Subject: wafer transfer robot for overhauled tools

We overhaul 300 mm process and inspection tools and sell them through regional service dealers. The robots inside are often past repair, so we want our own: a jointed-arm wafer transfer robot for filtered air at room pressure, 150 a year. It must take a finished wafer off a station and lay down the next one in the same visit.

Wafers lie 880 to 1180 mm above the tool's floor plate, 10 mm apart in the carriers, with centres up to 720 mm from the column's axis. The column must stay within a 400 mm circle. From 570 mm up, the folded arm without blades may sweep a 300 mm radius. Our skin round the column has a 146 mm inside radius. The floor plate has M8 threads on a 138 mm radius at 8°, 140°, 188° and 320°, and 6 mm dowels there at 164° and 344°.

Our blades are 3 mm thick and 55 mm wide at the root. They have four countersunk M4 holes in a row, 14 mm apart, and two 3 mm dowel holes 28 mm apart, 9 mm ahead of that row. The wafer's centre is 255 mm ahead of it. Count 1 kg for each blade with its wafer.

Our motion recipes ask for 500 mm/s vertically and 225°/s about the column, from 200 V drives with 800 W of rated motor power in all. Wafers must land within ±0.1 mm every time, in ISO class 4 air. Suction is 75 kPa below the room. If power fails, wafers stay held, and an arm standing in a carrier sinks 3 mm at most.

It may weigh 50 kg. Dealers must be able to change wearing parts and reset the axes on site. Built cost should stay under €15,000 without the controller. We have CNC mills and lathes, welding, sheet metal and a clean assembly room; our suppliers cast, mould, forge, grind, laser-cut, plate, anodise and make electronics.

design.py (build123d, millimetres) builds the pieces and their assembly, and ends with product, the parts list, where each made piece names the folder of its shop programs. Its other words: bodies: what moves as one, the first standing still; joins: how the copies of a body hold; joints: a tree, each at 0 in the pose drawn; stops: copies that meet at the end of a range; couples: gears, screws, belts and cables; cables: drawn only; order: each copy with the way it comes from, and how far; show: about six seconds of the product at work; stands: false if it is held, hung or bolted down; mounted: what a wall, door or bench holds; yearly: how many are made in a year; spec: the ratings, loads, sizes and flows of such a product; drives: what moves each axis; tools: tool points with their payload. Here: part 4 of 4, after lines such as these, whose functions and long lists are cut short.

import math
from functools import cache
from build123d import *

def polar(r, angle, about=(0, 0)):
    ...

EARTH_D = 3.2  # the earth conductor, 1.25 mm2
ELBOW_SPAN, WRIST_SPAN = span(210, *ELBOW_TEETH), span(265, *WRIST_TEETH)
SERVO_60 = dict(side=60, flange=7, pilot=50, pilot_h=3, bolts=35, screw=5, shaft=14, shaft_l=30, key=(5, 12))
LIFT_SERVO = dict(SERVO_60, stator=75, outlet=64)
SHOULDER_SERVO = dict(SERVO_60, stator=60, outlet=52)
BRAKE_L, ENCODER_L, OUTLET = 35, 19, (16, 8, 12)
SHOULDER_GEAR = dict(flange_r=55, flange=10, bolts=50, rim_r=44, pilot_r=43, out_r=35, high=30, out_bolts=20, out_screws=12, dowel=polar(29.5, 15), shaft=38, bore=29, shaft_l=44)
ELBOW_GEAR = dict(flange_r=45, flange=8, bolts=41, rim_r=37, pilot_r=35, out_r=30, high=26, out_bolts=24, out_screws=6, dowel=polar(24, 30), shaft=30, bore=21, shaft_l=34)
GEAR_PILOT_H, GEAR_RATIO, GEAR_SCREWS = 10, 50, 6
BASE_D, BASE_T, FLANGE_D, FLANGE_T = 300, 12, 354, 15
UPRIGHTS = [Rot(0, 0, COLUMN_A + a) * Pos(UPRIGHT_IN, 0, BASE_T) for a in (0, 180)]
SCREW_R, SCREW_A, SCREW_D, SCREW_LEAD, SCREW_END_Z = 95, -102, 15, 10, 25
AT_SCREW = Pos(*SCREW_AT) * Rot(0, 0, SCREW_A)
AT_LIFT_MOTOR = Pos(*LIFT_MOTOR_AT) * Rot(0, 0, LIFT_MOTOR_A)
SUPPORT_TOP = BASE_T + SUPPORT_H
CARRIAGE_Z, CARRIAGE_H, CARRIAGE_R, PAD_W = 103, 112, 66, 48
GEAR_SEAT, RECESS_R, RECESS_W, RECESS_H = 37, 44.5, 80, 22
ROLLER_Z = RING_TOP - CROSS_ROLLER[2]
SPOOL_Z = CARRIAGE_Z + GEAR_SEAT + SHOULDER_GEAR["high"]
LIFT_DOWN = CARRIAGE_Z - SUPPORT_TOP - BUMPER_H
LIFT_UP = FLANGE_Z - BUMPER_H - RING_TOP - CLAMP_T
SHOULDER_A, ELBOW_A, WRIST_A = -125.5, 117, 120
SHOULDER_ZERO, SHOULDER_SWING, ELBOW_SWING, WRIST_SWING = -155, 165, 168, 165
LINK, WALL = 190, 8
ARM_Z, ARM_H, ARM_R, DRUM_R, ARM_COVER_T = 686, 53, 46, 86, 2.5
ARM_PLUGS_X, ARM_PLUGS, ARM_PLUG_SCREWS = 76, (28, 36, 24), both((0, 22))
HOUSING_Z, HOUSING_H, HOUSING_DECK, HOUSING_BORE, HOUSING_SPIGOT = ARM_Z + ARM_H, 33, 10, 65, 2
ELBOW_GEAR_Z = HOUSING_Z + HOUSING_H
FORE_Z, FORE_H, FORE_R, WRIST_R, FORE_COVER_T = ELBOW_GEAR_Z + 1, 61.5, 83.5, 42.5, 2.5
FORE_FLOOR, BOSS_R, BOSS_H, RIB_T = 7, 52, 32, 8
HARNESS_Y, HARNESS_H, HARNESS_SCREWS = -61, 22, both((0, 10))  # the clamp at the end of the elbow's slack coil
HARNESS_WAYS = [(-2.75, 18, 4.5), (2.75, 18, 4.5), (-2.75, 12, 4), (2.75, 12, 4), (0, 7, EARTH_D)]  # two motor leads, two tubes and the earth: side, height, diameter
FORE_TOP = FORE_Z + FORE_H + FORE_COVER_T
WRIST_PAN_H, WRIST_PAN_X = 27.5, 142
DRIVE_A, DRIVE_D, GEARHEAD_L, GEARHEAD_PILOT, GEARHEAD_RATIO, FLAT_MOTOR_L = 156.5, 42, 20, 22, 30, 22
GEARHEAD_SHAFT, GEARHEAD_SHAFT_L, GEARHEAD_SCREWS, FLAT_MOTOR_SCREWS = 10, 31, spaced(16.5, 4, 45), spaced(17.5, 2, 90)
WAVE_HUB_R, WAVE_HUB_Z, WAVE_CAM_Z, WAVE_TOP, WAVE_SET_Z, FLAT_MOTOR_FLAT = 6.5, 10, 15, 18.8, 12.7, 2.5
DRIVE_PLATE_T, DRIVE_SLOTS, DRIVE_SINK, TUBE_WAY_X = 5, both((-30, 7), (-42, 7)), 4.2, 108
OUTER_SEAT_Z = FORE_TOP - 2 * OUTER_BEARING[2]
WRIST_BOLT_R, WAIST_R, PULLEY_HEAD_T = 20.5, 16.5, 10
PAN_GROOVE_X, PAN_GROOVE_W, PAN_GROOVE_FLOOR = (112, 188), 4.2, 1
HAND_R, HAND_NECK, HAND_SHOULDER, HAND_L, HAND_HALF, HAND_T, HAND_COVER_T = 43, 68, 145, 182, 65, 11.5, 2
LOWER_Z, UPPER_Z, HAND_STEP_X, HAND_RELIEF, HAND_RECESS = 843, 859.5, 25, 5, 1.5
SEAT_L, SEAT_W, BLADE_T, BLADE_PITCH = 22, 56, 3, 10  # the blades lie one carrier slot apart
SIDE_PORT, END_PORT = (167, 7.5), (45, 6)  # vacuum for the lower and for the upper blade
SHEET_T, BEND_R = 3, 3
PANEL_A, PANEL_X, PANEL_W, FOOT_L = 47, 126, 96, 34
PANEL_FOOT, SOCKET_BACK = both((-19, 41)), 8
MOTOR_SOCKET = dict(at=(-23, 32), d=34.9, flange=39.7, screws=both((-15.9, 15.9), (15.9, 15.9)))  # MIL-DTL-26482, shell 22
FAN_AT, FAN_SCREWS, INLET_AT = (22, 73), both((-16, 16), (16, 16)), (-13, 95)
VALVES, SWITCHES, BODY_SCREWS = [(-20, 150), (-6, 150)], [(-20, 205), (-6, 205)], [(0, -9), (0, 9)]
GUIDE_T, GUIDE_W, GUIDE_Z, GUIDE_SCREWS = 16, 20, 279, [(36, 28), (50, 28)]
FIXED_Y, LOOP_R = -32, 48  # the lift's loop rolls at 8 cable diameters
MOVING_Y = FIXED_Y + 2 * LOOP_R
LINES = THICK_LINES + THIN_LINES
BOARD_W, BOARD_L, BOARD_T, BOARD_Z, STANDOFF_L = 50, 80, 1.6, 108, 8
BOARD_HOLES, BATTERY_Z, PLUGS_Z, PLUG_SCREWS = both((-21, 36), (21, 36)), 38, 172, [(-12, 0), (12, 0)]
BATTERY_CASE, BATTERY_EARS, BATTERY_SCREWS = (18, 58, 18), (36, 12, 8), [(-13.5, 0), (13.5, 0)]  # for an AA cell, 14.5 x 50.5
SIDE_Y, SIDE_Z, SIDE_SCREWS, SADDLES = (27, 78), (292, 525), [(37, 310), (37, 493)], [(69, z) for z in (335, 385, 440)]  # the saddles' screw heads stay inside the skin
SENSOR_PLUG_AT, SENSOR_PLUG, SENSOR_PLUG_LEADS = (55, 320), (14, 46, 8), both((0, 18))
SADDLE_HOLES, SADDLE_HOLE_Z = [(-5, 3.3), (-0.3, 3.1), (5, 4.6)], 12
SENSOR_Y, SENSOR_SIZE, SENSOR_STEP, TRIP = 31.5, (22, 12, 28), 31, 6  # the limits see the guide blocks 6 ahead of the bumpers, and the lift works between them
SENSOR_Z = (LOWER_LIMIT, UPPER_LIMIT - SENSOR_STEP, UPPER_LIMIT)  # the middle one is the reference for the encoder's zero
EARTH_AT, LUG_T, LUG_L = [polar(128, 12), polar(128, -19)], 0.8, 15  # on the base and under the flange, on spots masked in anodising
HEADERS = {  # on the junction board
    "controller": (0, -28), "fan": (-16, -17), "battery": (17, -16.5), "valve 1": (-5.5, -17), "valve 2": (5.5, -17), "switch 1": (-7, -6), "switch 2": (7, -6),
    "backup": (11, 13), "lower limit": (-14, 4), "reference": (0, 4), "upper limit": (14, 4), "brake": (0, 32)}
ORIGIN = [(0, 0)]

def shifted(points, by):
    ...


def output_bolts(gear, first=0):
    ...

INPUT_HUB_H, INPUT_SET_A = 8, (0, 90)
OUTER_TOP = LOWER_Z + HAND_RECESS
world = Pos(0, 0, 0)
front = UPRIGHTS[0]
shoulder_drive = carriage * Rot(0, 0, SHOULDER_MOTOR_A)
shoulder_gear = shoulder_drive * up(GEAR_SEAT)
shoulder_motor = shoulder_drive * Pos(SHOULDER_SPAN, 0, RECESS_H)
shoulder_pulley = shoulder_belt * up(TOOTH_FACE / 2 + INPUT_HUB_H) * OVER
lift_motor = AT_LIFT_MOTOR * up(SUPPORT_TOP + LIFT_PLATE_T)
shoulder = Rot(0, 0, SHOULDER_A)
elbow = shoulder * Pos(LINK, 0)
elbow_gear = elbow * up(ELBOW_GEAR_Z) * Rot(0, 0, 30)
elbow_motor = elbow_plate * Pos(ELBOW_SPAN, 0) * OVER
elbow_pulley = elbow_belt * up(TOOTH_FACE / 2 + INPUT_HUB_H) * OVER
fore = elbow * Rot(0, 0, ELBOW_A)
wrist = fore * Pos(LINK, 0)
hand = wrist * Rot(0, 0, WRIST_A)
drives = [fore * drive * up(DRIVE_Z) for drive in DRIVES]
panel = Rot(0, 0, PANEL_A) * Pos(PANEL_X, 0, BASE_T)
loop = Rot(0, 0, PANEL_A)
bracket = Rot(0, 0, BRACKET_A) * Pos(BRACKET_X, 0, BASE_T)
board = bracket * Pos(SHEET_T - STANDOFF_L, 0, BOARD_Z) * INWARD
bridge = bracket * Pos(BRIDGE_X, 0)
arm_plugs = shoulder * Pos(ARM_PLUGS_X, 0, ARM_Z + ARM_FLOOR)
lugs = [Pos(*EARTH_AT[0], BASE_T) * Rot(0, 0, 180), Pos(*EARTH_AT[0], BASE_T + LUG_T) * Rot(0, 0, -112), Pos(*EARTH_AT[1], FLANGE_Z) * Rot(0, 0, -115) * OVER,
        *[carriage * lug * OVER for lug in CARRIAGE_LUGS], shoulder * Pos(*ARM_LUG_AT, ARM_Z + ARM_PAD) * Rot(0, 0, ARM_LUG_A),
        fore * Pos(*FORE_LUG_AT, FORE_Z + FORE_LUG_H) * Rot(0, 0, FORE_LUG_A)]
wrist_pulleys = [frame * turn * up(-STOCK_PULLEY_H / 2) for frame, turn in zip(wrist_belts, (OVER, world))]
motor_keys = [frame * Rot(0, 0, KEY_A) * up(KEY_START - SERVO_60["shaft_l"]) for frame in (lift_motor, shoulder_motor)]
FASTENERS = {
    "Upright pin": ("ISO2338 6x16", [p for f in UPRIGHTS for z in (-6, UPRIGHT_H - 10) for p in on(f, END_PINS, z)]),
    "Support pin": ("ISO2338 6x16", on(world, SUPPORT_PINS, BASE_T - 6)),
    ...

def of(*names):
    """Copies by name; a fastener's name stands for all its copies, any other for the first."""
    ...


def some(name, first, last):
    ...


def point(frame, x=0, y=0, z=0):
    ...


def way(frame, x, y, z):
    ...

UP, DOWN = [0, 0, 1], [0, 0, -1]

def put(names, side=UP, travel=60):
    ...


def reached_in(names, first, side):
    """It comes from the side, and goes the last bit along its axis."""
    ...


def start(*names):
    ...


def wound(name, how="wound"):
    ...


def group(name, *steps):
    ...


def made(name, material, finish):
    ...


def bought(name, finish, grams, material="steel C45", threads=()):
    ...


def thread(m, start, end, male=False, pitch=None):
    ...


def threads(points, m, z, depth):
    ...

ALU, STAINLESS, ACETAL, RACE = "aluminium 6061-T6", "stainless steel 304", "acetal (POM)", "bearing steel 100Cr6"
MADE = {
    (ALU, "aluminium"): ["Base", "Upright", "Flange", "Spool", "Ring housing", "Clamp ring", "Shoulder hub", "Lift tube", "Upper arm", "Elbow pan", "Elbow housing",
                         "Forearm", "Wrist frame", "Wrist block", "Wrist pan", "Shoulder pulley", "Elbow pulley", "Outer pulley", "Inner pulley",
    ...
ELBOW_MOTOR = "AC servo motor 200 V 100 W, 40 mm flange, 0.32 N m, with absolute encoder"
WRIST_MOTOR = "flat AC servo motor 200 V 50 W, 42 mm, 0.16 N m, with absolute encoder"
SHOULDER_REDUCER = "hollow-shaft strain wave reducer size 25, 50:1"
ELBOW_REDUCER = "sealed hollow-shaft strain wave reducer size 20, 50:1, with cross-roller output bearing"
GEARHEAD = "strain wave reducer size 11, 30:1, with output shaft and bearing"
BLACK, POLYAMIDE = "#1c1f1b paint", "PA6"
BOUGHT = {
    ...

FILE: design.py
    "Elbow stator": bought(ELBOW_MOTOR, BLACK, 270), "Elbow rotor": bought(ELBOW_MOTOR, "steel", 90), "Elbow encoder": bought(ELBOW_MOTOR, "black plastic", 35, POLYAMIDE),
    "Wrist stator": bought(WRIST_MOTOR, BLACK, 120), "Wrist rotor": bought(WRIST_MOTOR, "steel", 45), "Wrist encoder": bought(WRIST_MOTOR, "black plastic", 10, POLYAMIDE),
    "Shoulder circular spline": bought(SHOULDER_REDUCER, "steel", 900), "Shoulder wave generator": bought(SHOULDER_REDUCER, "steel", 380),
    "Shoulder flexspline": bought(SHOULDER_REDUCER, "steel", 370, threads=threads(output_bolts(SHOULDER_GEAR), 4, SHOULDER_GEAR["high"], -12)),
    "Elbow circular spline": bought(ELBOW_REDUCER, "steel", 570), "Elbow wave generator": bought(ELBOW_REDUCER, "steel", 260),
    "Elbow flexspline": bought(ELBOW_REDUCER, "steel", 290, threads=threads(output_bolts(ELBOW_GEAR), 4, ELBOW_GEAR["high"], -12)),
    "Gearhead case": bought(GEARHEAD, "steel", 110, threads=threads(GEARHEAD_SCREWS, 3, 0, 7) + threads(FLAT_MOTOR_SCREWS, 3, GEARHEAD_L, -10)),
    "Gearhead output": bought(GEARHEAD, "steel", 42),
    "Gearhead wave generator": bought(GEARHEAD, "steel", 22, threads=[thread(3, (WAVE_HUB_R, 0, WAVE_SET_Z), (FLAT_MOTOR_FLAT, 0, WAVE_SET_Z))]),
    "Cross roller outer ring": bought("sealed cross roller bearing 70 x 100 x 13", "steel", 255, RACE), "Cross roller inner ring": bought("sealed cross roller bearing 70 x 100 x 13", "steel", 105, RACE),
    "Lower wrist outer ring": bought("sealed thin-section ball bearing 6810, matched pair", "steel", 34, RACE),
    "Lower wrist inner ring": bought("sealed thin-section ball bearing 6810, matched pair", "steel", 18, RACE),
    "Upper wrist outer ring": {"bought": "BEARING 6804"}, "Upper wrist inner ring": {"bought": "BEARING 6804"},
    "Wave spring": bought("bearing preload wave spring for a 32 bore, 3 waves, free height 3.8, 94 N at 2", "stainless steel", 1, "stainless spring steel 301"),
    "Cable tie": bought("cable tie 4.5 x 250", "white plastic", 1.5, POLYAMIDE),
    "Saddle": bought("cable saddle with M4 insert", "black plastic", 3, POLYAMIDE, threads(ORIGIN, 4, 0, 8)),
    "Limit sensor": bought("inductive proximity switch 24 V 10 mA, side sensing, 4 mm range", "black plastic", 15, POLYAMIDE),
    "Motor socket": bought("round flange connector, shell 22, 21 contacts of size 16, 13 A, for the five motors and earth", "aluminium", 60, ALU),
    "Signal socket": bought("round flange connector, shell 20, 41 contacts of size 20, 7.5 A, for the 24 V supply, brake, encoders and signals", "aluminium", 48, ALU),
    "Earth lug": bought("ring terminal M4 for 1.25 mm2", "nickel", 1, "copper"),
    "Sensor plug": bought("holder with a latching plug, 3 poles, 30 V 2 A", "white plastic", 5, POLYAMIDE, threads(BODY_SCREWS, 3, 0, 6)),
    "Harness clamp": bought("split cable clamp for five leads of 3.2 to 4.5", "black plastic", 5, POLYAMIDE),
    "Lead clamp": bought("flat cable clamp 50 wide, with foam pad", "black plastic", 6, POLYAMIDE),
    "Arm plugs": bought("holder with latching plugs for three motors and their encoders, 250 V 5 A, a three-way earth terminal, 20 A, and two push-in unions for 4 mm tube",
                        "white plastic", 30, POLYAMIDE),
    "Fan": bought("fan 40 x 40 x 10, 24 V 1 W", "black plastic", 15, "PBT-GF30"),
    "Vacuum inlet": bought("bulkhead Y fitting M12 x 1, tube 6 to 2 x 4", "nickel", 20, "brass C360", [thread(12, (0, 0, 0), (0, 0, 14), True, 1)]), "Inlet nut": {"bought": "ISO4035 M12x1"},
    "Valve": bought("3-port vacuum solenoid valve 24 V 0.5 W, normally open", "grey plastic", 25, "PBT-GF30", threads(BODY_SCREWS, 3, 0, 8)),
    "Pressure switch": bought("in-line vacuum switch 24 V 20 mA, 0 to -100 kPa", "black plastic", 12, "PBT-GF30", threads(BODY_SCREWS, 3, 0, 8)),
    "Standoff": {"bought": "STANDOFF M3x8"},
    "Battery": bought("encoder battery 3.6 V lithium, size AA, in its case", "grey plastic", 28, "ABS", threads(BATTERY_SCREWS, 3, 0, BATTERY_EARS[2])),
    "Motor plugs": bought("holder with three latching plugs, 250 V 9 A", "white plastic", 30, POLYAMIDE, threads(PLUG_SCREWS, 3, 0, 8)),
    "Shaft barb": bought("barb fitting M3 with gasket, for 4 mm tube", "nickel", 1, "brass C360", [thread(3, (0, 0, 0), (0, 0, -4), True)]),
    "Hub barb": bought("barb elbow M3 with gasket, for 4 mm tube", "nickel", 2, "brass C360", [thread(3, (0, 0, 0), (0, 0, -4), True)]),
    "Blade barb": bought("bulkhead barb M5 for 4 mm tube", "nickel", 2, "brass C360", [thread(5, (0, 0, 0), (0, 0, -5), True)]),
}


def upright_steps(k):
    inward, outward = way(UPRIGHTS[k], -1, 0, 0), way(UPRIGHTS[k], 1, 0, 0)
    return [start(f"Upright-{k + 1}"), put(some("Upright pin", 4 * k + 1, 4 * k + 2), DOWN), put(some("Upright pin", 4 * k + 3, 4 * k + 4)),
            put(f"Rail-{k + 1}", inward), put(some("Rail screw", 9 * k + 1, 9 * k + 9), inward), put(some("Skin screw", 8 * k + 1, 8 * k + 8), outward)]


def drive_steps(k):
    """The wave generator is fixed on the motor's shaft first, and goes into the gearhead with the motor."""
    n = k + 1
    return [group(f"wrist motor {n}", start(f"Wrist stator-{n}", f"Wrist rotor-{n}", f"Wrist encoder-{n}"),
                  put(f"Gearhead wave generator-{n}", DOWN), put(f"Wave set screw-{n}", way(drives[k], 1, 0, 0), 30)),
            start(f"Gearhead case-{n}", f"Gearhead output-{n}"), put(f"@wrist motor {n}"),
            put(some("Wrist motor screw", 2 * k + 1, 2 * n)), put(f"Drive plate-{n}", DOWN), put(some("Gearhead screw", 4 * k + 1, 4 * n), DOWN),
            put(f"Gearhead pulley-{n}", DOWN), put(f"Pulley clamp screw-{n}", way(wrist_pulleys[k], 0, 1, 0)),
            put(f"Tension block-{n}", way(drives[k], -1, 0, 0)), put(f"Jack screw-{n}", way(drives[k], -1, 0, 0))]


def radial_steps(name, frame, angles):
    return [put(f"{name}-{k + 1}", way(frame, *polar(1, a), 0), 30) for k, a in enumerate(angles)]


def rings(name, k):
    return [f"{name} outer ring-{k}", f"{name} inner ring-{k}"]


FRONT_IN, FRONT_OUT = way(front, -1, 0, 0), way(front, 1, 0, 0)
PANEL_IN, PANEL_OUT, BRACKET_IN, BRACKET_OUT = way(panel, -1, 0, 0), way(panel, 1, 0, 0), way(bracket, -1, 0, 0), way(bracket, 1, 0, 0)
FIXED_SIDE, MOVING_SIDE = way(loop, 0, -1, 0), way(loop, 0, 1, 0)
# Each belt is a closed loop. It is hooked, loose, round the flanged pulley; with the motor slid inward it then meets the free end of the plain one.
# The motor plates' screws are tightened once the belt rings at its frequency. The wrists' are reached from below with the pan off, their jack screws with the cover off.
ORDER = [
    start("Base"), put("Earth lug-1"), put("Earth lug-2"), put("Earth screw-1"), put("Lead clamp"), put("Lead clamp screw"),
    group("front upright", *upright_steps(0), put("Side bracket", FRONT_IN), put("Side screw", FRONT_IN), put(some("Saddle", 1, 3), FRONT_IN), put("Saddle screw", FRONT_OUT),
          put("Sensor plug", FRONT_OUT), put("Sensor plug screw", FRONT_IN), put(some("Limit sensor", 1, 3), FRONT_IN), put("Sensor screw", FRONT_IN)),
    put("@front upright"),
    group("rear upright", *upright_steps(1)), put("@rear upright"),
    group("support", start("Screw support"), put("Support pin", DOWN), put(rings("Thrust", 1)), put(rings("Thrust", 2)), put("Bearing cap"), put("Cap screw"), put("Bumper")),
    put("@support"), put("Base screw", DOWN), put(some("Bumper post", 1, 2)), put("Post screw", DOWN), put(some("Bumper", 4, 5)),
    group("bracket", start("Board bracket"), put(some("Standoff", 1, 4), BRACKET_OUT), put("Junction board", BRACKET_IN), put("Board screw", BRACKET_IN),
          put(["Battery", "Motor plugs"], BRACKET_IN), put("Bracket screw", BRACKET_OUT)),
    put("@bracket"), put(some("Foot screw", 1, 2), UP, 650),
    group("lift motor", start("Lift plate"), put(["Lift stator", "Lift rotor", "Lift brake", "Lift encoder"]), put("Lift motor screw", UP, 150),
          put("Motor key-1", way(motor_keys[0], 1, 0, 0), 10), put("Motor pulley-1", DOWN), put("Lift set screw", way(AT_LIFT_MOTOR, 1, 0, 0)), wound("Cable tie-1", "tied"), wound("Cable tie-2", "tied")),
    put("@lift motor", UP, 620), put("Lift plate screw", UP, 620),
    group("shoulder motor", start("Shoulder plate"), put(["Shoulder stator", "Shoulder rotor", "Shoulder encoder"]), put("Shoulder motor screw", UP, 100),
          put("Motor key-2", way(motor_keys[1], 1, 0, 0), 10), put("Motor pulley-2", DOWN), put("Shoulder set screw", way(shoulder_drive, 1, 0, 0)),
          wound("Cable tie-3", "tied"), wound("Shoulder belt")),
    group("spool", start("Spool"), put("Spool stop pin", way(shoulder, 1, 0, 0)), put("Arm dowel-2", DOWN), put("Arm dowel-3")),
    group("shoulder reducer", start("Shoulder circular spline", "Shoulder flexspline", "Shoulder wave generator"),
          put("Shoulder pulley", DOWN), *radial_steps("Shoulder input screw", shoulder_pulley, INPUT_SET_A)),
    group("carriage", start("Carriage"), put("Block dowel", FRONT_IN), put("Arm dowel-1"), put("@shoulder reducer", UP, 140), put("Shoulder gear screw", UP, 100),
          put("@shoulder motor", DOWN, 130), put("Shoulder plate screw", DOWN),
          put("Shoulder sleeve", UP, 140), put("@spool"), put("Spool screw", UP, 110), put("Ring housing"), put("Ring stop pin", way(world, *polar(1, SHOULDER_ZERO + 180), 0)),
          put(rings("Cross roller", 1)), put("Shoulder hub"), put("Hub screw"), put("Arm dowel-4"), put("Clamp ring"), put("Ring screw", UP, 80),
          put("Lift tube"), put("Tube foot screw", UP, 30), put("Arm dowel-5"),
          put(some("Earth lug", 4, 5), DOWN), put(some("Earth screw", 3, 4), DOWN),
          put("Carriage guide", DOWN), put("Carriage guide screw", DOWN), put("Cable strap-2", MOVING_SIDE, 20), put(some("Strap screw", 3, 4), MOVING_SIDE, 20),
          put(some("Guide block", 1, 2), FRONT_OUT), put(some("Block screw", 1, 8), FRONT_OUT),
          put("Block shim", FRONT_IN), put(some("Guide block", 3, 4), FRONT_IN), put(some("Block screw", 9, 16), FRONT_IN),
          put(["Ball screw", "Ball nut"], DOWN, 580), put("Nut screw", DOWN)),
    put("@carriage", UP, 650), wound("Lift belt"), put("Screw pulley", DOWN), put("Locknut", DOWN),
    put(rings("Top", 1)),
    group("flange", start("Flange"), put(some("Bumper", 2, 3), DOWN), put("Earth lug-3", DOWN), put("Earth screw-2", DOWN), put("Tube ring"), put("Tube ring screw")),
    put("@flange", UP, 80), put("Flange screw"),
    group("panel", start("Panel"), put(["Motor socket", "Signal socket"], PANEL_OUT), put("Socket screw", PANEL_OUT), put("Fan", PANEL_OUT), put("Fan screw", PANEL_OUT),
          put("Vacuum inlet", PANEL_IN), put("Inlet nut", PANEL_OUT), put(some("Valve", 1, 2) + some("Pressure switch", 1, 2), PANEL_IN), put("Valve screw", PANEL_OUT),
          put("Panel guide", PANEL_IN), put("Panel guide screw", PANEL_OUT), put("Cable strap-1", FIXED_SIDE), put(some("Strap screw", 1, 2), FIXED_SIDE)),
    put("@panel", PANEL_OUT, 120),
    *[reached_in(f"Foot screw-{k}", [0, 0, z], way(loop, 0, side, 0)) for k, z, side in ((3, 14, 1), (4, 14, -1), (5, -14, 1), (6, -14, -1))],
    put("Upper arm"), put("Tube top screw", UP, 70), put("Arm plugs"), put("Arm plug screw"), put("Earth lug-6"), put("Earth screw-5"), put("Arm dowel-6"),
    group("elbow motor", start("Elbow plate"), put(["Elbow stator", "Elbow rotor", "Elbow encoder"], DOWN), put("Elbow motor screw", DOWN, 80),
          put("Elbow motor pulley"), put("Elbow set screw", way(elbow, 1, 0, 0)), wound("Elbow belt")),
    group("elbow reducer", start("Elbow circular spline", "Elbow flexspline", "Elbow wave generator"),
          put("Elbow pulley", DOWN), *radial_steps("Elbow input screw", elbow_pulley, INPUT_SET_A)),
    group("elbow drive", start("Elbow housing"), put("Elbow stop pin"), put("@elbow reducer"), put("Elbow gear screw"),
          put("@elbow motor", DOWN), put("Elbow plate screw", DOWN), put("Elbow sleeve", UP, 80)),
    put("@elbow drive", UP, 90), put("Housing screw"), put("Arm cover"), put("Arm cover screw"), put("Elbow pan", DOWN), put("Elbow pan screw", DOWN),
    group("lower wrist drive", *drive_steps(0)), group("upper wrist drive", *drive_steps(1)),
    group("wrist block", start("Wrist block"), put("Wrist stop pin"), put(rings("Lower wrist", 1)), put(rings("Lower wrist", 2)), put("Outer shaft"), put("Hand dowel-1"), put("Shaft barb", DOWN),
          put("Outer pulley", DOWN), put("Outer pulley screw"), put("Wave spring", DOWN), put(rings("Upper wrist", 1), DOWN), put("Inner spacer", UP, 80), put(rings("Upper wrist", 2))),
    group("lower hand", start("Lower hand"), put("Lower stop pin", DOWN), put("Blade barb-1", way(hand, 0, 1, 0))),
    group("upper hand", start("Upper hand"), put("Blade barb-2", way(hand, 1, 0, 0))),
    group("inner pulley", start("Inner pulley"), put("Upper stop pin", DOWN)),
    group("wrist pan", start("Wrist pan"), put("Tube lid"), put("Tube lid screw")),
    group("forearm", start("Forearm"), put("Arm dowel-7"), put("@lower wrist drive", UP, 90), put("@upper wrist drive", UP, 90),
          put(["Drive plate screw-1", "Drive plate screw-5"], DOWN), wound("Wrist belt-1"),
          put("Wrist block pin"), put("Wrist frame"), put("@wrist block", UP, 80), put("Wrist block screw"),
          put("Retainer"), put(["Retainer long screw", "Retainer short screw"]),
          put("@lower hand"), put("Hub barb"), put("Lower hand screw"), put("Gap ring"), put("Gap ring screw"), put("Lower cover"), put("Lower cover screw"),
          put("Inner shaft", UP, 120), put("Hand dowel-2"), put("Wrist key", way(hand, 1, 0, 0), 10), wound("Wrist belt-2"), put("@inner pulley", DOWN), put("Shaft nut", DOWN),
          put(some("Drive plate screw", 2, 4) + some("Drive plate screw", 6, 8), DOWN),
          put("@wrist pan", DOWN), put("Wrist pan screw", DOWN),
          put("@upper hand"), put("Upper hand screw"), put("Upper cover"), put("Tip cover"), put("Upper cover screw"), put("Wrist cap"), put("Wrist cap screw")),
    put("@forearm"), put("Forearm screw"), put("Harness clamp"), put("Harness screw"), put("Earth lug-7"), put("Earth screw-6"),
    reached_in("Forearm cover", [0, 0, 3], way(fore, -1, 0, 0)), put("Forearm cover screw"),
]

BODIES = {
    "column": [],
    "lift screw": of("Ball screw", "Screw pulley", "Locknut", "Thrust inner ring-1", "Thrust inner ring-2", "Top inner ring"),
    "lift rotor": of("Lift rotor", "Motor key-1", "Motor pulley-1", "Lift set screw"),
    "carriage": of("Carriage", *some("Guide block", 1, 4), "Block screw", "Ball nut", "Nut screw", "Carriage guide", "Carriage guide screw", "Cable strap-2", *some("Strap screw", 3, 4),
                   *some("Earth lug", 4, 5), *some("Earth screw", 3, 4), "Block shim", "Block dowel", "Arm dowel-1", "Shoulder plate", "Shoulder plate screw",
                   "Shoulder stator", "Shoulder encoder", "Shoulder motor screw", "Cable tie-3", "Shoulder belt", "Shoulder circular spline", "Shoulder gear screw",
                   "Ring housing", "Ring stop pin", "Cross roller outer ring", "Clamp ring", "Ring screw"),
    "shoulder rotor": of("Shoulder rotor", "Motor key-2", "Motor pulley-2", "Shoulder set screw"),
    "shoulder input": of("Shoulder wave generator", "Shoulder pulley", "Shoulder input screw"),
    "upper arm": of("Upper arm", "Shoulder flexspline", "Shoulder sleeve", "Spool", "Spool screw", "Spool stop pin", "Cross roller inner ring", "Shoulder hub", "Hub screw",
                    "Lift tube", "Tube foot screw", "Tube top screw", "Arm plugs", "Arm plug screw", "Arm cover", "Arm cover screw", "Elbow pan", "Elbow pan screw", "Elbow housing", "Housing screw",
                    *some("Arm dowel", 2, 6), "Elbow stop pin", "Elbow plate", "Elbow plate screw", "Elbow stator", "Elbow encoder", "Elbow motor screw", "Elbow belt", "Elbow circular spline", "Elbow gear screw",
                    "Earth lug-6", "Earth screw-5"),
    "elbow rotor": of("Elbow rotor", "Elbow motor pulley", "Elbow set screw"),
    "elbow input": of("Elbow wave generator", "Elbow pulley", "Elbow input screw"),
    "forearm": of("Forearm", "Elbow flexspline", "Elbow sleeve", "Forearm screw", "Forearm cover", "Forearm cover screw", "Wrist frame", "Wrist block", "Wrist block pin",
                  "Wrist block screw", "Retainer", "Retainer long screw", "Retainer short screw", "Wrist stop pin", "Wrist pan", "Wrist pan screw",
                  "Arm dowel-7", "Harness clamp", "Harness screw", "Tube lid", "Tube lid screw", "Earth lug-7", "Earth screw-6",
                  "Drive plate screw", "Jack screw", "Gearhead screw", "Wrist motor screw",
                  *[f"{name}-{k}" for k in (1, 2) for name in ("Drive plate", "Tension block", "Gearhead case", "Wrist stator", "Wrist encoder", "Wrist belt", "Lower wrist outer ring")]),
    **{f"{name} rotor": of(f"Wrist rotor-{k}", f"Gearhead wave generator-{k}", f"Wave set screw-{k}") for k, name in ((1, "lower wrist"), (2, "upper wrist"))},
    **{f"{name} gearhead": of(f"Gearhead output-{k}", f"Gearhead pulley-{k}", f"Pulley clamp screw-{k}") for k, name in ((1, "lower wrist"), (2, "upper wrist"))},
    "lower hand": of("Lower hand", "Outer shaft", "Outer pulley", "Outer pulley screw", "Shaft barb", "Hub barb", "Lower hand screw", "Lower stop pin", "Lower cover",
                     "Lower cover screw", "Gap ring", "Gap ring screw", "Blade barb-1", "Hand dowel-1", "Wave spring", *some("Lower wrist inner ring", 1, 2), *some("Upper wrist outer ring", 1, 2)),
    "upper hand": of("Upper hand", "Inner shaft", "Inner spacer", "Inner pulley", "Wrist key", "Shaft nut", "Hand dowel-2", "Upper stop pin", "Upper hand screw", "Upper cover", "Upper cover screw",
                     "Tip cover", "Wrist cap", "Wrist cap screw", "Blade barb-2", *some("Upper wrist inner ring", 1, 2)),
}


def hinge(name, on_body, frame, z, moves=None, swing=None, pose=0):
    joint = {"name": name, "type": "hinge", "on": on_body, "moves": moves or name, "at": point(frame, z=z), "axis": UP}
    return {**joint, "range": [-swing - pose, swing - pose]} if swing else joint


def geared(follows, drive, ratio, *between):
    return {"follows": follows, "drive": drive, "ratio": ratio, "between": of(*between), "unit": True}


def belted(follows, drive, loop_name, *between):
    return {"follows": follows, "drive": drive, "between": of(*between), "belt": of(loop_name)[0]}


def pressed(names, into):
    return [[name, into, "press"] for name in names]


def reach(heading, out, lift, aside=0):
    """Joint values that put the wrist this far out on a heading; the upper hand is swung aside by that angle."""
    half = math.degrees(math.acos(out / 2 / LINK))
    return {"lift": lift, "shoulder": round(heading - half - SHOULDER_A, 1), "elbow": round(2 * half - ELBOW_A, 1),
            "lower wrist": round(-half - WRIST_A, 1), "upper wrist": round(aside - half - WRIST_A, 1)}


SHOW = [{"move": move, "seconds": seconds} for move, seconds in (
    (reach(-60, 130, 300, 130), 1.3), (reach(-60, 360, 300, 130), 0.8), (reach(-60, 360, 310, 130), 0.3), (reach(-60, 130, 310, 130), 0.8),
    (reach(-170, 130, 60), 1.1), (reach(-170, 360, 60), 0.8), (reach(-170, 360, 50), 0.3),
    ({name: 0 for name in ("lift", "shoulder", "elbow", "lower wrist", "upper wrist")}, 1.2))]


def cable(d, finish, *legs):
    """Each leg is a body, a frame and corners of the cable's way in that frame; a corner is rounded to 3.6 diameters, or to its fourth number."""
    stops = [(body, (frame * Pos(*p[:3])).position, p[3] if p[3:] else 3.6 * d) for body, frame, *points in legs for p in points]
    through = [(*stops[0][:2], stops[1][1] - stops[0][1])]
    for (_, a, _), (body, b, r), (_, c, _) in zip(stops, stops[1:], stops[2:]):
        u, v = (b - a).normalized(), (c - b).normalized()
        half = math.radians(u.get_angle(v)) / 2
        if half < 0.02:
            through.append((body, b, u))
            continue
        middle = [(body, b + (v - u).normalized() * r * (1 / math.cos(half) - 1), u + v)] * (half > 0.45)
        through += [(body, b - u * r * math.tan(half), u), *middle, (body, b + v * r * math.tan(half), v)]
    through.append((*stops[-1][:2], stops[-1][1] - stops[-2][1]))
    return {"d": d, "finish": finish, "through": [[body, [round(v, 2) for v in at], [round(v, 4) for v in to.normalized()]] for body, at, to in through]}


SOCKET_X, SOCKET_Z, GUIDE_TOP, FLOOR_Z = PANEL_X + SHEET_T - SOCKET_BACK, BASE_T + MOTOR_SOCKET["at"][1], BASE_T + GUIDE_Z + GUIDE_T, BASE_T + 3.5
VALVE_X, VALVE_Z, SWITCH_Z = PANEL_X - 9, BASE_T + VALVES[0][1], BASE_T + SWITCHES[0][1]
LOOP_TOP, TUBE, SHEATH, EARTH = GUIDE_TOP + 10 + LOOP_R, "clear", "black rubber", "#b4bd2a plastic"
PAIR = [(1.5, "red plastic", -1), (1.5, "black plastic", 1)]
IN_SOCKET = [(-17, 9), (24, -2), (-24, 7), (16, -9)]  # where each of the loop's cables leaves its socket
IN_SHOULDER = [(4, 3, 58), (-1, -3, 51), (-3, 5, 45), (-7, -1, 40), (-8.5, 4.5, 75)]  # place in the sleeve, and level under the carriage
IN_ELBOW = [(3.6, 3, 711), (3.6, -3, 711), (-2, 2.5, 718), (-2, -2.5, 718), (-6, 0, 724)]  # place in the sleeve, and level in the upper arm
TRUNK_LANES, ARM_LANES, LANE_Z, COIL_R = (-12, -4, 14, 9, 3), (-14, 2, -6, 14, 9, -2), ARM_Z + 22, 42
FLOOR_LANES = {"fan": -22.5, "lower limit": -18.5, "switch 1": -15.5, "valve 1": -12, "controller": -7.5, "reference": -3, "valve 2": 0.5, "switch 2": 4,
               "upper limit": 8, "backup": 12.3, "lift encoder": 16.6, "lift motor": 22}


def over_loop(k):
    """From a socket or a vacuum switch up through the panel guide, over the rolling loop and down through the carriage guide."""
    x = LINES[k][0]
    if LINES[k][1] == EARTH_D:
        first = [(SOCKET_X, -35, SOCKET_Z + 7), (109, -37.5, SOCKET_Z + 7), (109, -37.5, 85), (x, FIXED_Y, 130)]
    elif k > 3:
        y = SWITCHES[5 - k][0]
        first = [(VALVE_X, y, SWITCH_Z + 15), (VALVE_X, y, SWITCH_Z + 20), (x, FIXED_Y, GUIDE_TOP - GUIDE_T - 10)]
    else:
        y, z = IN_SOCKET[k][0], SOCKET_Z + IN_SOCKET[k][1]
        across = [(x, FIXED_Y, z)] if y > 0 else [(x, y, 85), (x, FIXED_Y, 130)]
        first = [(SOCKET_X, y, z), (min(x, 97.5), y, z, 19.5), *across]
    return [("column", loop, *first, (x, FIXED_Y, GUIDE_TOP), (x, FIXED_Y, LOOP_TOP, LOOP_R - 0.1), (x, MOVING_Y, LOOP_TOP, LOOP_R - 0.1)),
            ("carriage", loop, (x, MOVING_Y, CARRIAGE_Z))]


def to_shoulder_motor(k):
    """On from the carriage guide, under the carriage and up into the motor's outlet; none of this moves against the carriage."""
    side, level = 4 - 8 * k, 65
    return [*over_loop(k), ("carriage", loop, (LINES[k][0], MOVING_Y, level), (49 + 8 * k, -42 + 4 * k, level)),
            ("carriage", shoulder_motor, (side, 41, level - CARRIAGE_Z - RECESS_H), (side, 41, 8), (side, 34.5, 34), (side, 34.5, SHOULDER_SERVO["outlet"] - OUTLET[2] / 2))]


def up_the_tube(k, x=0):
    """From under the carriage up the lift tube, to the plugs in the upper arm."""
    (u, v, level), lane = IN_SHOULDER[k - 2], TRUNK_LANES[k - 2]
    return [("carriage", loop, (u, v, level), (u, v, SPOOL_Z + 10)),
            ("upper arm", shoulder, (x, lane, ARM_Z - 20), (x, lane, LANE_Z), (ARM_PLUGS_X - ARM_PLUGS[0] / 2, lane, LANE_Z))]


def to_plugs(k):
    return [*over_loop(k), ("carriage", loop, (LINES[k][0], MOVING_Y, IN_SHOULDER[k - 2][2])), *up_the_tube(k)]


def off_lug(body, k, straight):
    """Out of an earth lug's barrel, to the first corner."""
    return (body, lugs[k], (LUG_L, 0, 2.3), (LUG_L + straight, 0, 2.3))


def onto_lug(body, k, straight):
    return (body, lugs[k], (LUG_L + straight, 0, 2.3), (LUG_L, 0, 2.3))


def from_plugs(k, *onward):
    lane = ARM_LANES[k]
    return ("upper arm", shoulder, (ARM_PLUGS_X + ARM_PLUGS[0] / 2, lane, LANE_Z), (LINK - DRUM_R, lane, LANE_Z), *onward)


def through_elbow(k, *onward):
    """Along the upper arm, up the elbow's sleeve, and one and a half turns round a flat slack coil to the harness clamp."""
    (u, v, level), (side, high, d) = IN_ELBOW[k], HARNESS_WAYS[k]
    z, step = FORE_Z + BOSS_H + high, 33
    radii = [(a, COIL_R + (-HARNESS_Y - COIL_R) * max(0, a - 270) / 345 - side) for a in range(120, 616, step)]
    coil = [(*polar(r / math.cos(math.radians(step / 2)), a), z, 0.9 * r if n else 3.25 * d) for n, (a, r) in enumerate(radii)]
    return [from_plugs(k + 1, (LINK - 45, v, level), (LINK + u, v, level), (LINK + u, v, HOUSING_Z + 2)),
            ("forearm", elbow, (u, v, FORE_Z + 22), (u, v, z, 3.25 * d), (side - COIL_R - 5, v, z, 3.25 * d)),
            ("forearm", fore, *coil, (RIB_T, HARNESS_Y + side, z), *onward)]


def off_header(name, out, side=0):
    x, y = HEADERS[name]
    return ("column", board, (x + side, y, BOARD_T), (x + side, y, out))


def past_clamp(name, x, side=0):
    return ("column", bridge, (x, -FLOOR_LANES[name] - side, FLOOR_Z - BASE_T))


def from_board(name, out, side=0):
    """From a header, down to the base and under the lead clamp."""
    return (*off_header(name, out, side), (FLOOR_LANES[name] + side, FLOOR_Z - BASE_T - BOARD_Z, out)), past_clamp(name, -22, side)


def up_the_saddles(k):
    x, y = -SHEET_T - SADDLE_HOLE_Z, SADDLES[0][0] + SADDLE_HOLES[k][0]
    return ("column", front, (x, y - 22, FLOOR_Z - BASE_T), (x, y - 22, 190), (x, y, 250), (x, y, SADDLES[0][1]), (x, y, SADDLES[-1][1]))


def to_lift_motor(y, side, out):
    """From a plug over the bracket's head, and down to the motor's outlet."""
    top, outlet = PLUGS_Z + 30, (side, SERVO_60["side"] / 2 + 4)
    return [("column", bracket, (-13.5, y, top), (-13.5, y, top + 16), (out, 44, top + 16), (out, 48, top - 30)),
            ("column", lift_motor, (*outlet, LIFT_SERVO["outlet"] + 22), (*outlet, LIFT_SERVO["outlet"] + 6))]


PLUG_LEADS = shifted(SENSOR_PLUG_LEADS, SENSOR_PLUG_AT)[::-1]
COIL = [(*polar(22.5, a), 788 + (a - 230) / 80) for a in range(230, 1150, 41)]
GROOVE_Z = FORE_Z - WRIST_PAN_H + PAN_GROOVE_FLOOR + PAN_GROOVE_W / 2
TUBE_SLACK = [(66, 34, 803), (102, 34, 801), (TUBE_WAY_X, 0, 801)]  # the tube slides in its groove, so this bow lets the wrist pan down by 35, and aside

# Supply. A five-axis controller in its own cabinet holds the drivers and the two-channel stop circuit, which cuts the 200 V and both leads of the brake.
#   Motor socket, 20 of its 21 contacts of 13 A: 15 phases at 200 V, the earth cores of three power cables, and two earth conductors of 1.25 mm2.
#     Power cables of 4 x 0.5 mm2 go to the motor plugs of the lift (2.5 A, 8.8 A peak) and to the shoulder (1.6 A, 5.8 A peak).
#     One of 10 x 0.2 mm2, on reducing contacts, goes by the arm plugs to the elbow (1.1 A, 3.3 A peak) and the two wrists (0.6 A, 1.8 A peak).
#     One earth conductor goes to lugs on base and flange. The other, fine-stranded, goes over the loop to the carriage, on to the earth terminal
#     of the arm plugs, and from there to the upper arm and to the forearm: 2.3 m, 0.032 ohm. Each lug is screwed to a spot masked in anodising,
#     as are the seats of the pans, the drive plates and the link covers' screws. The arm's three motors have earth cores of 0.5 mm2 from that terminal.
#   Signal socket, 30 of its 41 contacts of 7.5 A, none over 24 V: 5 V, data and screen of three encoder cables (lift 5, shoulder 5, arm 9),
#     and 11 cores to the junction board: 24 V, 1 A, the brake's two leads, two valves and five sensors.
#   Junction board: 1.1 A resettable fuse, lamp and flyback diodes. From controller outputs: two valves 0.02 A. Always on: fan 0.04 A.
#     The brake, 0.3 A, has a 47 V Zener behind its diode, so that it closes in 20 ms, while the arm sinks 0.8 mm.
#     To controller inputs: two vacuum switches, 0.02 A each, and three lift sensors, 0.01 A each.
#     The 3.6 V battery feeds the backup pairs of the three encoder cables through a diode and 100 ohms, also when the controller is unplugged.
#   Vacuum, -75 kPa: inlet, a valve and a switch for each hand, 4 mm tubes to the blade barbs. A valve without power keeps its wafer held.
# Flexing. The lift's seven lines are bonded side by side into one flat band, clamped at both ends; it rolls between the two straps.
#   Shoulder: the arm's cables are rated for 360 degrees a metre, and have 0.6 m from the sleeve to the arm plugs for 165 degrees.
#   Elbow: past the arm plugs each motor's lead is loose ETFE cores in a braid. With the tubes and the earth they have 0.7 m up to the harness clamp
#     for 168 degrees, most of it in the slack coil, which is laid with the arm straight.
#   The fan draws air in at the labyrinths and down through the hollow joints, once the column has its skin.
CABLES = [
    *[cable(6, SHEATH, *to_shoulder_motor(k)) for k in (0, 1)],
    *[cable(d, SHEATH if k < 4 else TUBE, *to_plugs(k)) for k, (_, d) in enumerate(LINES) if 1 < k < 6],
    cable(4.5, SHEATH, from_plugs(0, (LINK - 55, ARM_LANES[0], 705), (LINK - 10, -24, 705), (LINK + ELBOW_SPAN - 8, -24, 705))),
    *[cable(4.5, SHEATH, *through_elbow(k, *way_on), ("forearm", frame, (-72, 0, GEARHEAD_L + 5), (-25, 0, GEARHEAD_L + 5)))
      for k, way_on, frame in ((0, [(30, HARNESS_Y - 2.75, 823)], drives[1]), (1, [(26, HARNESS_Y + 2.75, 823), (66, -32, 823), (66, 10, 813)], drives[0]))],
    cable(4, TUBE, *through_elbow(3, (22, HARNESS_Y + 2.75, 817), (52, -38, 806), (72, 6, 788), (112, 5, 788), (128, 0, 788), (154, 0, 788)), ("forearm", wrist, *COIL),
          ("lower hand", hand, (WRIST_BOLT_R, 0, 800), (WRIST_BOLT_R, 0, OUTER_SEAT_Z - 9))),
    cable(4, TUBE, ("lower hand", hand, (WRIST_BOLT_R + 8, 0, 850), (60, 0, 850), (132, 35.5, 850), (SIDE_PORT[0], 35.5, 850.5), (SIDE_PORT[0], HAND_HALF - 15, 850.5))),
    cable(4, TUBE, *through_elbow(2, (26, HARNESS_Y - 2.75, 817), (62, -38, 806), *TUBE_SLACK, (TUBE_WAY_X, 0, GROOVE_Z), (LINK + 3, 0, GROOVE_Z), (LINK + 3, 0, 775)),
          ("upper hand", hand, (-4, 0, 850), (-4, 0, 878), (26, 0, 868.5), (60, 0, 868.5), (120, 27, 865.5), (158, END_PORT[0], 865.5), (HAND_L - 15, END_PORT[0], 865.5))),

    *[cable(4, TUBE, ("column", loop, (PANEL_X - 7, INLET_AT[0] + side * 4.5, BASE_T + INLET_AT[1] + 8), (PANEL_X - 7, INLET_AT[0] + side * 4.5, VALVE_Z - 42),
                      (VALVE_X, y, VALVE_Z - 27), (VALVE_X, y, VALVE_Z - 22))) for side, (y, _) in zip((-1, 1), VALVES)],
    *[cable(4, TUBE, ("column", loop, (VALVE_X, y, VALVE_Z + 22), (VALVE_X, y, SWITCH_Z - 15))) for y, _ in VALVES],
    *[cable(d, SHEATH, ("column", loop, (SOCKET_X, y, SOCKET_Z - 10), (108, y, SOCKET_Z - 10), (70, y, FLOOR_Z + 6), (15, y / 2, FLOOR_Z + 6)), past_clamp(name, -20), past_clamp(name, 32),
            ("column", bracket, (-46, plug - 4, PLUGS_Z - 4), (-19, plug, PLUGS_Z - 4)))
      for name, d, y, plug in (("lift motor", 6, -20, -16), ("lift encoder", 5, 27, -2))],
    cable(5, "grey rubber", *from_board("controller", 42), ("column", loop, (55, 36, FLOOR_Z), (100, 34, SOCKET_Z), (SOCKET_X, 34, SOCKET_Z))),
    *[cable(d, colour, *from_board(name, 24, side),
            ("column", loop, (30, lane + side, FLOOR_Z), (92, lane + side, FLOOR_Z), (92, lane + side, 100), (94, y + side, BASE_T + z), (PANEL_X - 18, y + side, BASE_T + z)))
      for name, lane, (y, z) in zip(("valve 1", "valve 2", "switch 1", "switch 2"), (-9, -4, 0, 3), VALVES + SWITCHES)
      for d, colour, side in (PAIR if "valve" in name else [(2.5, SHEATH, 0)])],
    *[cable(d, colour, *from_board("fan", 24, side),
            ("column", loop, (30, 7 + side, FLOOR_Z), (92, 7 + side, FLOOR_Z), (92, 16 + side, BASE_T + FAN_AT[1]), (PANEL_X + SHEET_T, 16 + side, BASE_T + FAN_AT[1])))
      for d, colour, side in PAIR],
    *[cable(d, colour, off_header("battery", 22, side), ("column", bracket, (-28, side, BATTERY_Z + 18), (-BATTERY_CASE[2], side, BATTERY_Z + 18))) for d, colour, side in PAIR],
    cable(3.5, "blue plastic", *from_board("backup", 30), ("column", loop, (10, 24, FLOOR_Z), (55, 28, FLOOR_Z), (100, 28, SOCKET_Z + 8), (SOCKET_X, 28, SOCKET_Z + 8))),
    *[cable(d, colour, off_header("brake", 24, side), ("column", bracket, (-30, 16 - side, PLUGS_Z - 4), (-19, 16 - side, PLUGS_Z - 4))) for d, colour, side in PAIR],
    cable(4, SHEATH, *to_lift_motor(-16, 5, -18)), cable(3, "white plastic", *to_lift_motor(0, 1, -22)),
    cable(2.5, "red plastic", *to_lift_motor(13, -3, -9)), cable(2.5, "orange plastic", *to_lift_motor(19, -6, -13)),
    cable(3, SHEATH, *from_board("lower limit", 30), ("column", world, (10, -22, FLOOR_Z)), ("column", front, (-11, SENSOR_Y, 4), (-11, SENSOR_Y, SENSOR_Z[0] - 14))),
    cable(3, SHEATH, *from_board("reference", 30), ("column", world, (20, -14, FLOOR_Z)),
          ("column", front, (-15, 40, FLOOR_Z - BASE_T), (-15, 40, 190), (-15, *PLUG_LEADS[0]), (0, *PLUG_LEADS[0]))),
    cable(3, SHEATH, ("column", front, (0, *PLUG_LEADS[1]), (-15, *PLUG_LEADS[1]), (-15, SADDLES[1][0], SADDLES[1][1] - 14), (-15, SADDLES[-1][0], SADDLES[-1][1] + 12)),
          ("column", front, (-15, SADDLES[-1][0], SENSOR_Z[1]), (-11, SENSOR_Y + 6, SENSOR_Z[1]))),
    cable(4.5, "light grey rubber", *from_board("upper limit", 36), ("column", world, (30, -6, FLOOR_Z)), up_the_saddles(2),
          ("column", front, (-19, SADDLES[-1][0] + SADDLE_HOLES[2][0], SENSOR_Z[2]), (-11, SENSOR_Y + 6, SENSOR_Z[2]))),
    cable(EARTH_D, EARTH, ("column", loop, (SOCKET_X, -37, SOCKET_Z - 4), (92, -40, SOCKET_Z - 4)), onto_lug("column", 0, 24)),
    cable(EARTH_D, EARTH, off_lug("column", 1, 15), up_the_saddles(0), ("column", world, (110, -73, 515), (112, -74, 548), (104, -75, 578)), onto_lug("column", 2, 20)),
    cable(EARTH_D, EARTH, *over_loop(6), ("carriage", loop, (LINES[6][0], MOVING_Y, 75), (117, 38, 75)), onto_lug("carriage", 3, 16)),
    cable(EARTH_D, EARTH, off_lug("carriage", 4, 14), ("carriage", loop, (-45, 18, 75)), *up_the_tube(6, 6)),
    cable(EARTH_D, EARTH, ("upper arm", arm_plugs, (-6, ARM_PLUGS[1] / 2, 12), (-6, ARM_PLUGS[1] / 2 + 6, 11)), onto_lug("upper arm", 5, 6)),
    cable(EARTH_D, EARTH, *through_elbow(4, (19, HARNESS_Y, 812)), onto_lug("forearm", 6, 18)),
]

product = {
    "name": "Wafer transfer robot with two wrists",
    "yearly": 150,
    "pieces": {
        **{name: made(name, *kind) for kind, names in MADE.items() for name in names},
        **BOUGHT,
        **{name: {"bought": standard, "finish": "steel" if "pin" in name else "nickel"} for name, (standard, _) in FASTENERS.items()},
    },
    "bodies": BODIES,
    "joins": [
        *pressed(some("Upright pin", 1, 4), "Upright-1"), *pressed(some("Upright pin", 5, 8), "Upright-2"), *pressed(of("Support pin"), "Screw support-1"),
        *pressed(some("Standoff", 1, 4), "Board bracket-1"),  # self-clinching: the sheet flows into their groove
        *pressed(of("Ring stop pin"), "Ring housing-1"), *pressed(of("Spool stop pin"), "Spool-1"),
        *pressed(of("Elbow stop pin"), "Elbow housing-1"), *pressed(of("Wrist block pin"), "Forearm-1"), *pressed(of("Lower stop pin"), "Lower hand-1"),
        *pressed(of("Upper stop pin"), "Inner pulley-1"), *pressed(of("Top inner ring"), "Ball screw-1"), *pressed(of("Wrist stop pin"), "Wrist block-1"),
        *pressed(of("Block dowel"), "Carriage-1"),
        *[[*pair, "press"] for pair in zip(of(*some("Arm dowel", 1, 7), "Hand dowel"), of("Carriage", "Spool", "Spool", "Shoulder hub", "Lift tube", "Upper arm", "Forearm", "Outer shaft", "Inner shaft"))],
        *[[f"Gearhead pulley-{k}", f"Gearhead output-{k}", "clamp"] for k in (1, 2)],
        ["Cable tie-1", "Lift stator-1", "tie"], ["Cable tie-2", "Lift stator-1", "tie"], ["Cable tie-3", "Shoulder stator-1", "tie"],
    ],
    "joints": [
        {"name": "lift", "type": "slide", "on": "column", "moves": "carriage", "at": [0, 0, CARRIAGE_Z], "axis": UP, "range": [-LIFT_DOWN, LIFT_UP]},
        hinge("shoulder", "carriage", world, ROLLER_Z + 6, "upper arm", SHOULDER_SWING, SHOULDER_A - SHOULDER_ZERO),
        hinge("elbow", "upper arm", elbow, ELBOW_GEAR_Z + 15, "forearm", ELBOW_SWING, ELBOW_A),
        hinge("lower wrist", "forearm", wrist, FORE_TOP - 7, "lower hand", WRIST_SWING, WRIST_A),
        hinge("upper wrist", "forearm", wrist, OUTER_TOP - 3, "upper hand", WRIST_SWING, WRIST_A),
        hinge("lift screw", "column", AT_SCREW, SUPPORT_TOP), hinge("lift rotor", "column", lift_motor, 5),
        hinge("shoulder input", "carriage", shoulder_gear, -8), hinge("shoulder rotor", "carriage", shoulder_motor, 5),
        hinge("elbow input", "upper arm", elbow_gear, -8), hinge("elbow rotor", "upper arm", elbow_motor, 3),
        *[hinge(f"{name} {part}", "forearm", frame, z) for name, frame in zip(("lower wrist", "upper wrist"), drives) for part, z in (("gearhead", 1), ("rotor", GEARHEAD_L + 1))],
    ],
    # The pin stops of shoulder, elbow and wrists lie 3 to 8 degrees past the controller's ranges above, and are not listed
    "stops": [{"joint": "lift", "at": -LIFT_DOWN, "between": of("Carriage", "Bumper-1")}, {"joint": "lift", "at": LIFT_UP, "between": of("Clamp ring", "Bumper-2")}],
    "couples": [
        geared("lift screw", "lift", -360 / SCREW_LEAD, "Ball screw", "Ball nut"),
        belted("lift rotor", "lift screw", "Lift belt", "Motor pulley-1", "Screw pulley"),
        geared("shoulder input", "shoulder", -GEAR_RATIO, "Shoulder wave generator", "Shoulder flexspline"),
        belted("shoulder rotor", "shoulder input", "Shoulder belt", "Motor pulley-2", "Shoulder pulley"),
        geared("elbow input", "elbow", -GEAR_RATIO, "Elbow wave generator", "Elbow flexspline"),
        belted("elbow rotor", "elbow input", "Elbow belt", "Elbow motor pulley", "Elbow pulley"),
        belted("lower wrist gearhead", "lower wrist", "Wrist belt-1", "Gearhead pulley-1", "Outer pulley"),
        geared("lower wrist rotor", "lower wrist gearhead", -GEARHEAD_RATIO, "Gearhead wave generator-1", "Gearhead output-1"),
        belted("upper wrist gearhead", "upper wrist", "Wrist belt-2", "Gearhead pulley-2", "Inner pulley"),
        geared("upper wrist rotor", "upper wrist gearhead", -GEARHEAD_RATIO, "Gearhead wave generator-2", "Gearhead output-2"),
    ],
    "drives": [
        {"joint": "lift", "by": of("Lift stator", "Lift rotor"), "rated": 700, "peak": 2100, "speed": 500, "brake": True},
        {"joint": "shoulder", "by": of("Shoulder stator", "Shoulder rotor"), "rated": 36, "peak": 98, "speed": 225},
        {"joint": "elbow", "by": of("Elbow stator", "Elbow rotor"), "rated": 19, "peak": 56, "speed": 400},
        {"joint": "lower wrist", "by": of("Wrist stator-1", "Wrist rotor-1"), "rated": 3.4, "peak": 7, "speed": 600},
        {"joint": "upper wrist", "by": of("Wrist stator-2", "Wrist rotor-2"), "rated": 3.4, "peak": 7, "speed": 600},
    ],
    # The blades are the user's: the tool points are their seats, and the load's centre lies some 240 further out
    "tools": [{"on": "Lower hand-1", "at": point(hand, HAND_L, 0, LOWER_Z + HAND_T - BLADE_T), "payload_kg": 1},
              {"on": "Upper hand-1", "at": point(hand, HAND_L, 0, LOWER_Z + HAND_T + BLADE_PITCH), "payload_kg": 1}],
    "cables": CABLES,
    "order": ORDER,
    "show": SHOW,
    "stands": False,
    "mounted": ["Base-1"],
    "spec": {"grams": 44000, "volts": 200, "watts": 800,
             # The lower hand's passage through its wrist shaft; it is a vacuum, 0.75 bar under the room
             "flows": [{"of": "air", "bar": 0.75, "in": point(hand, WRIST_BOLT_R + 7, 0, OUTER_TOP + 5.5), "out": point(hand, WRIST_BOLT_R, 0, OUTER_SEAT_Z - 9), "bore": 1.5}]},
}
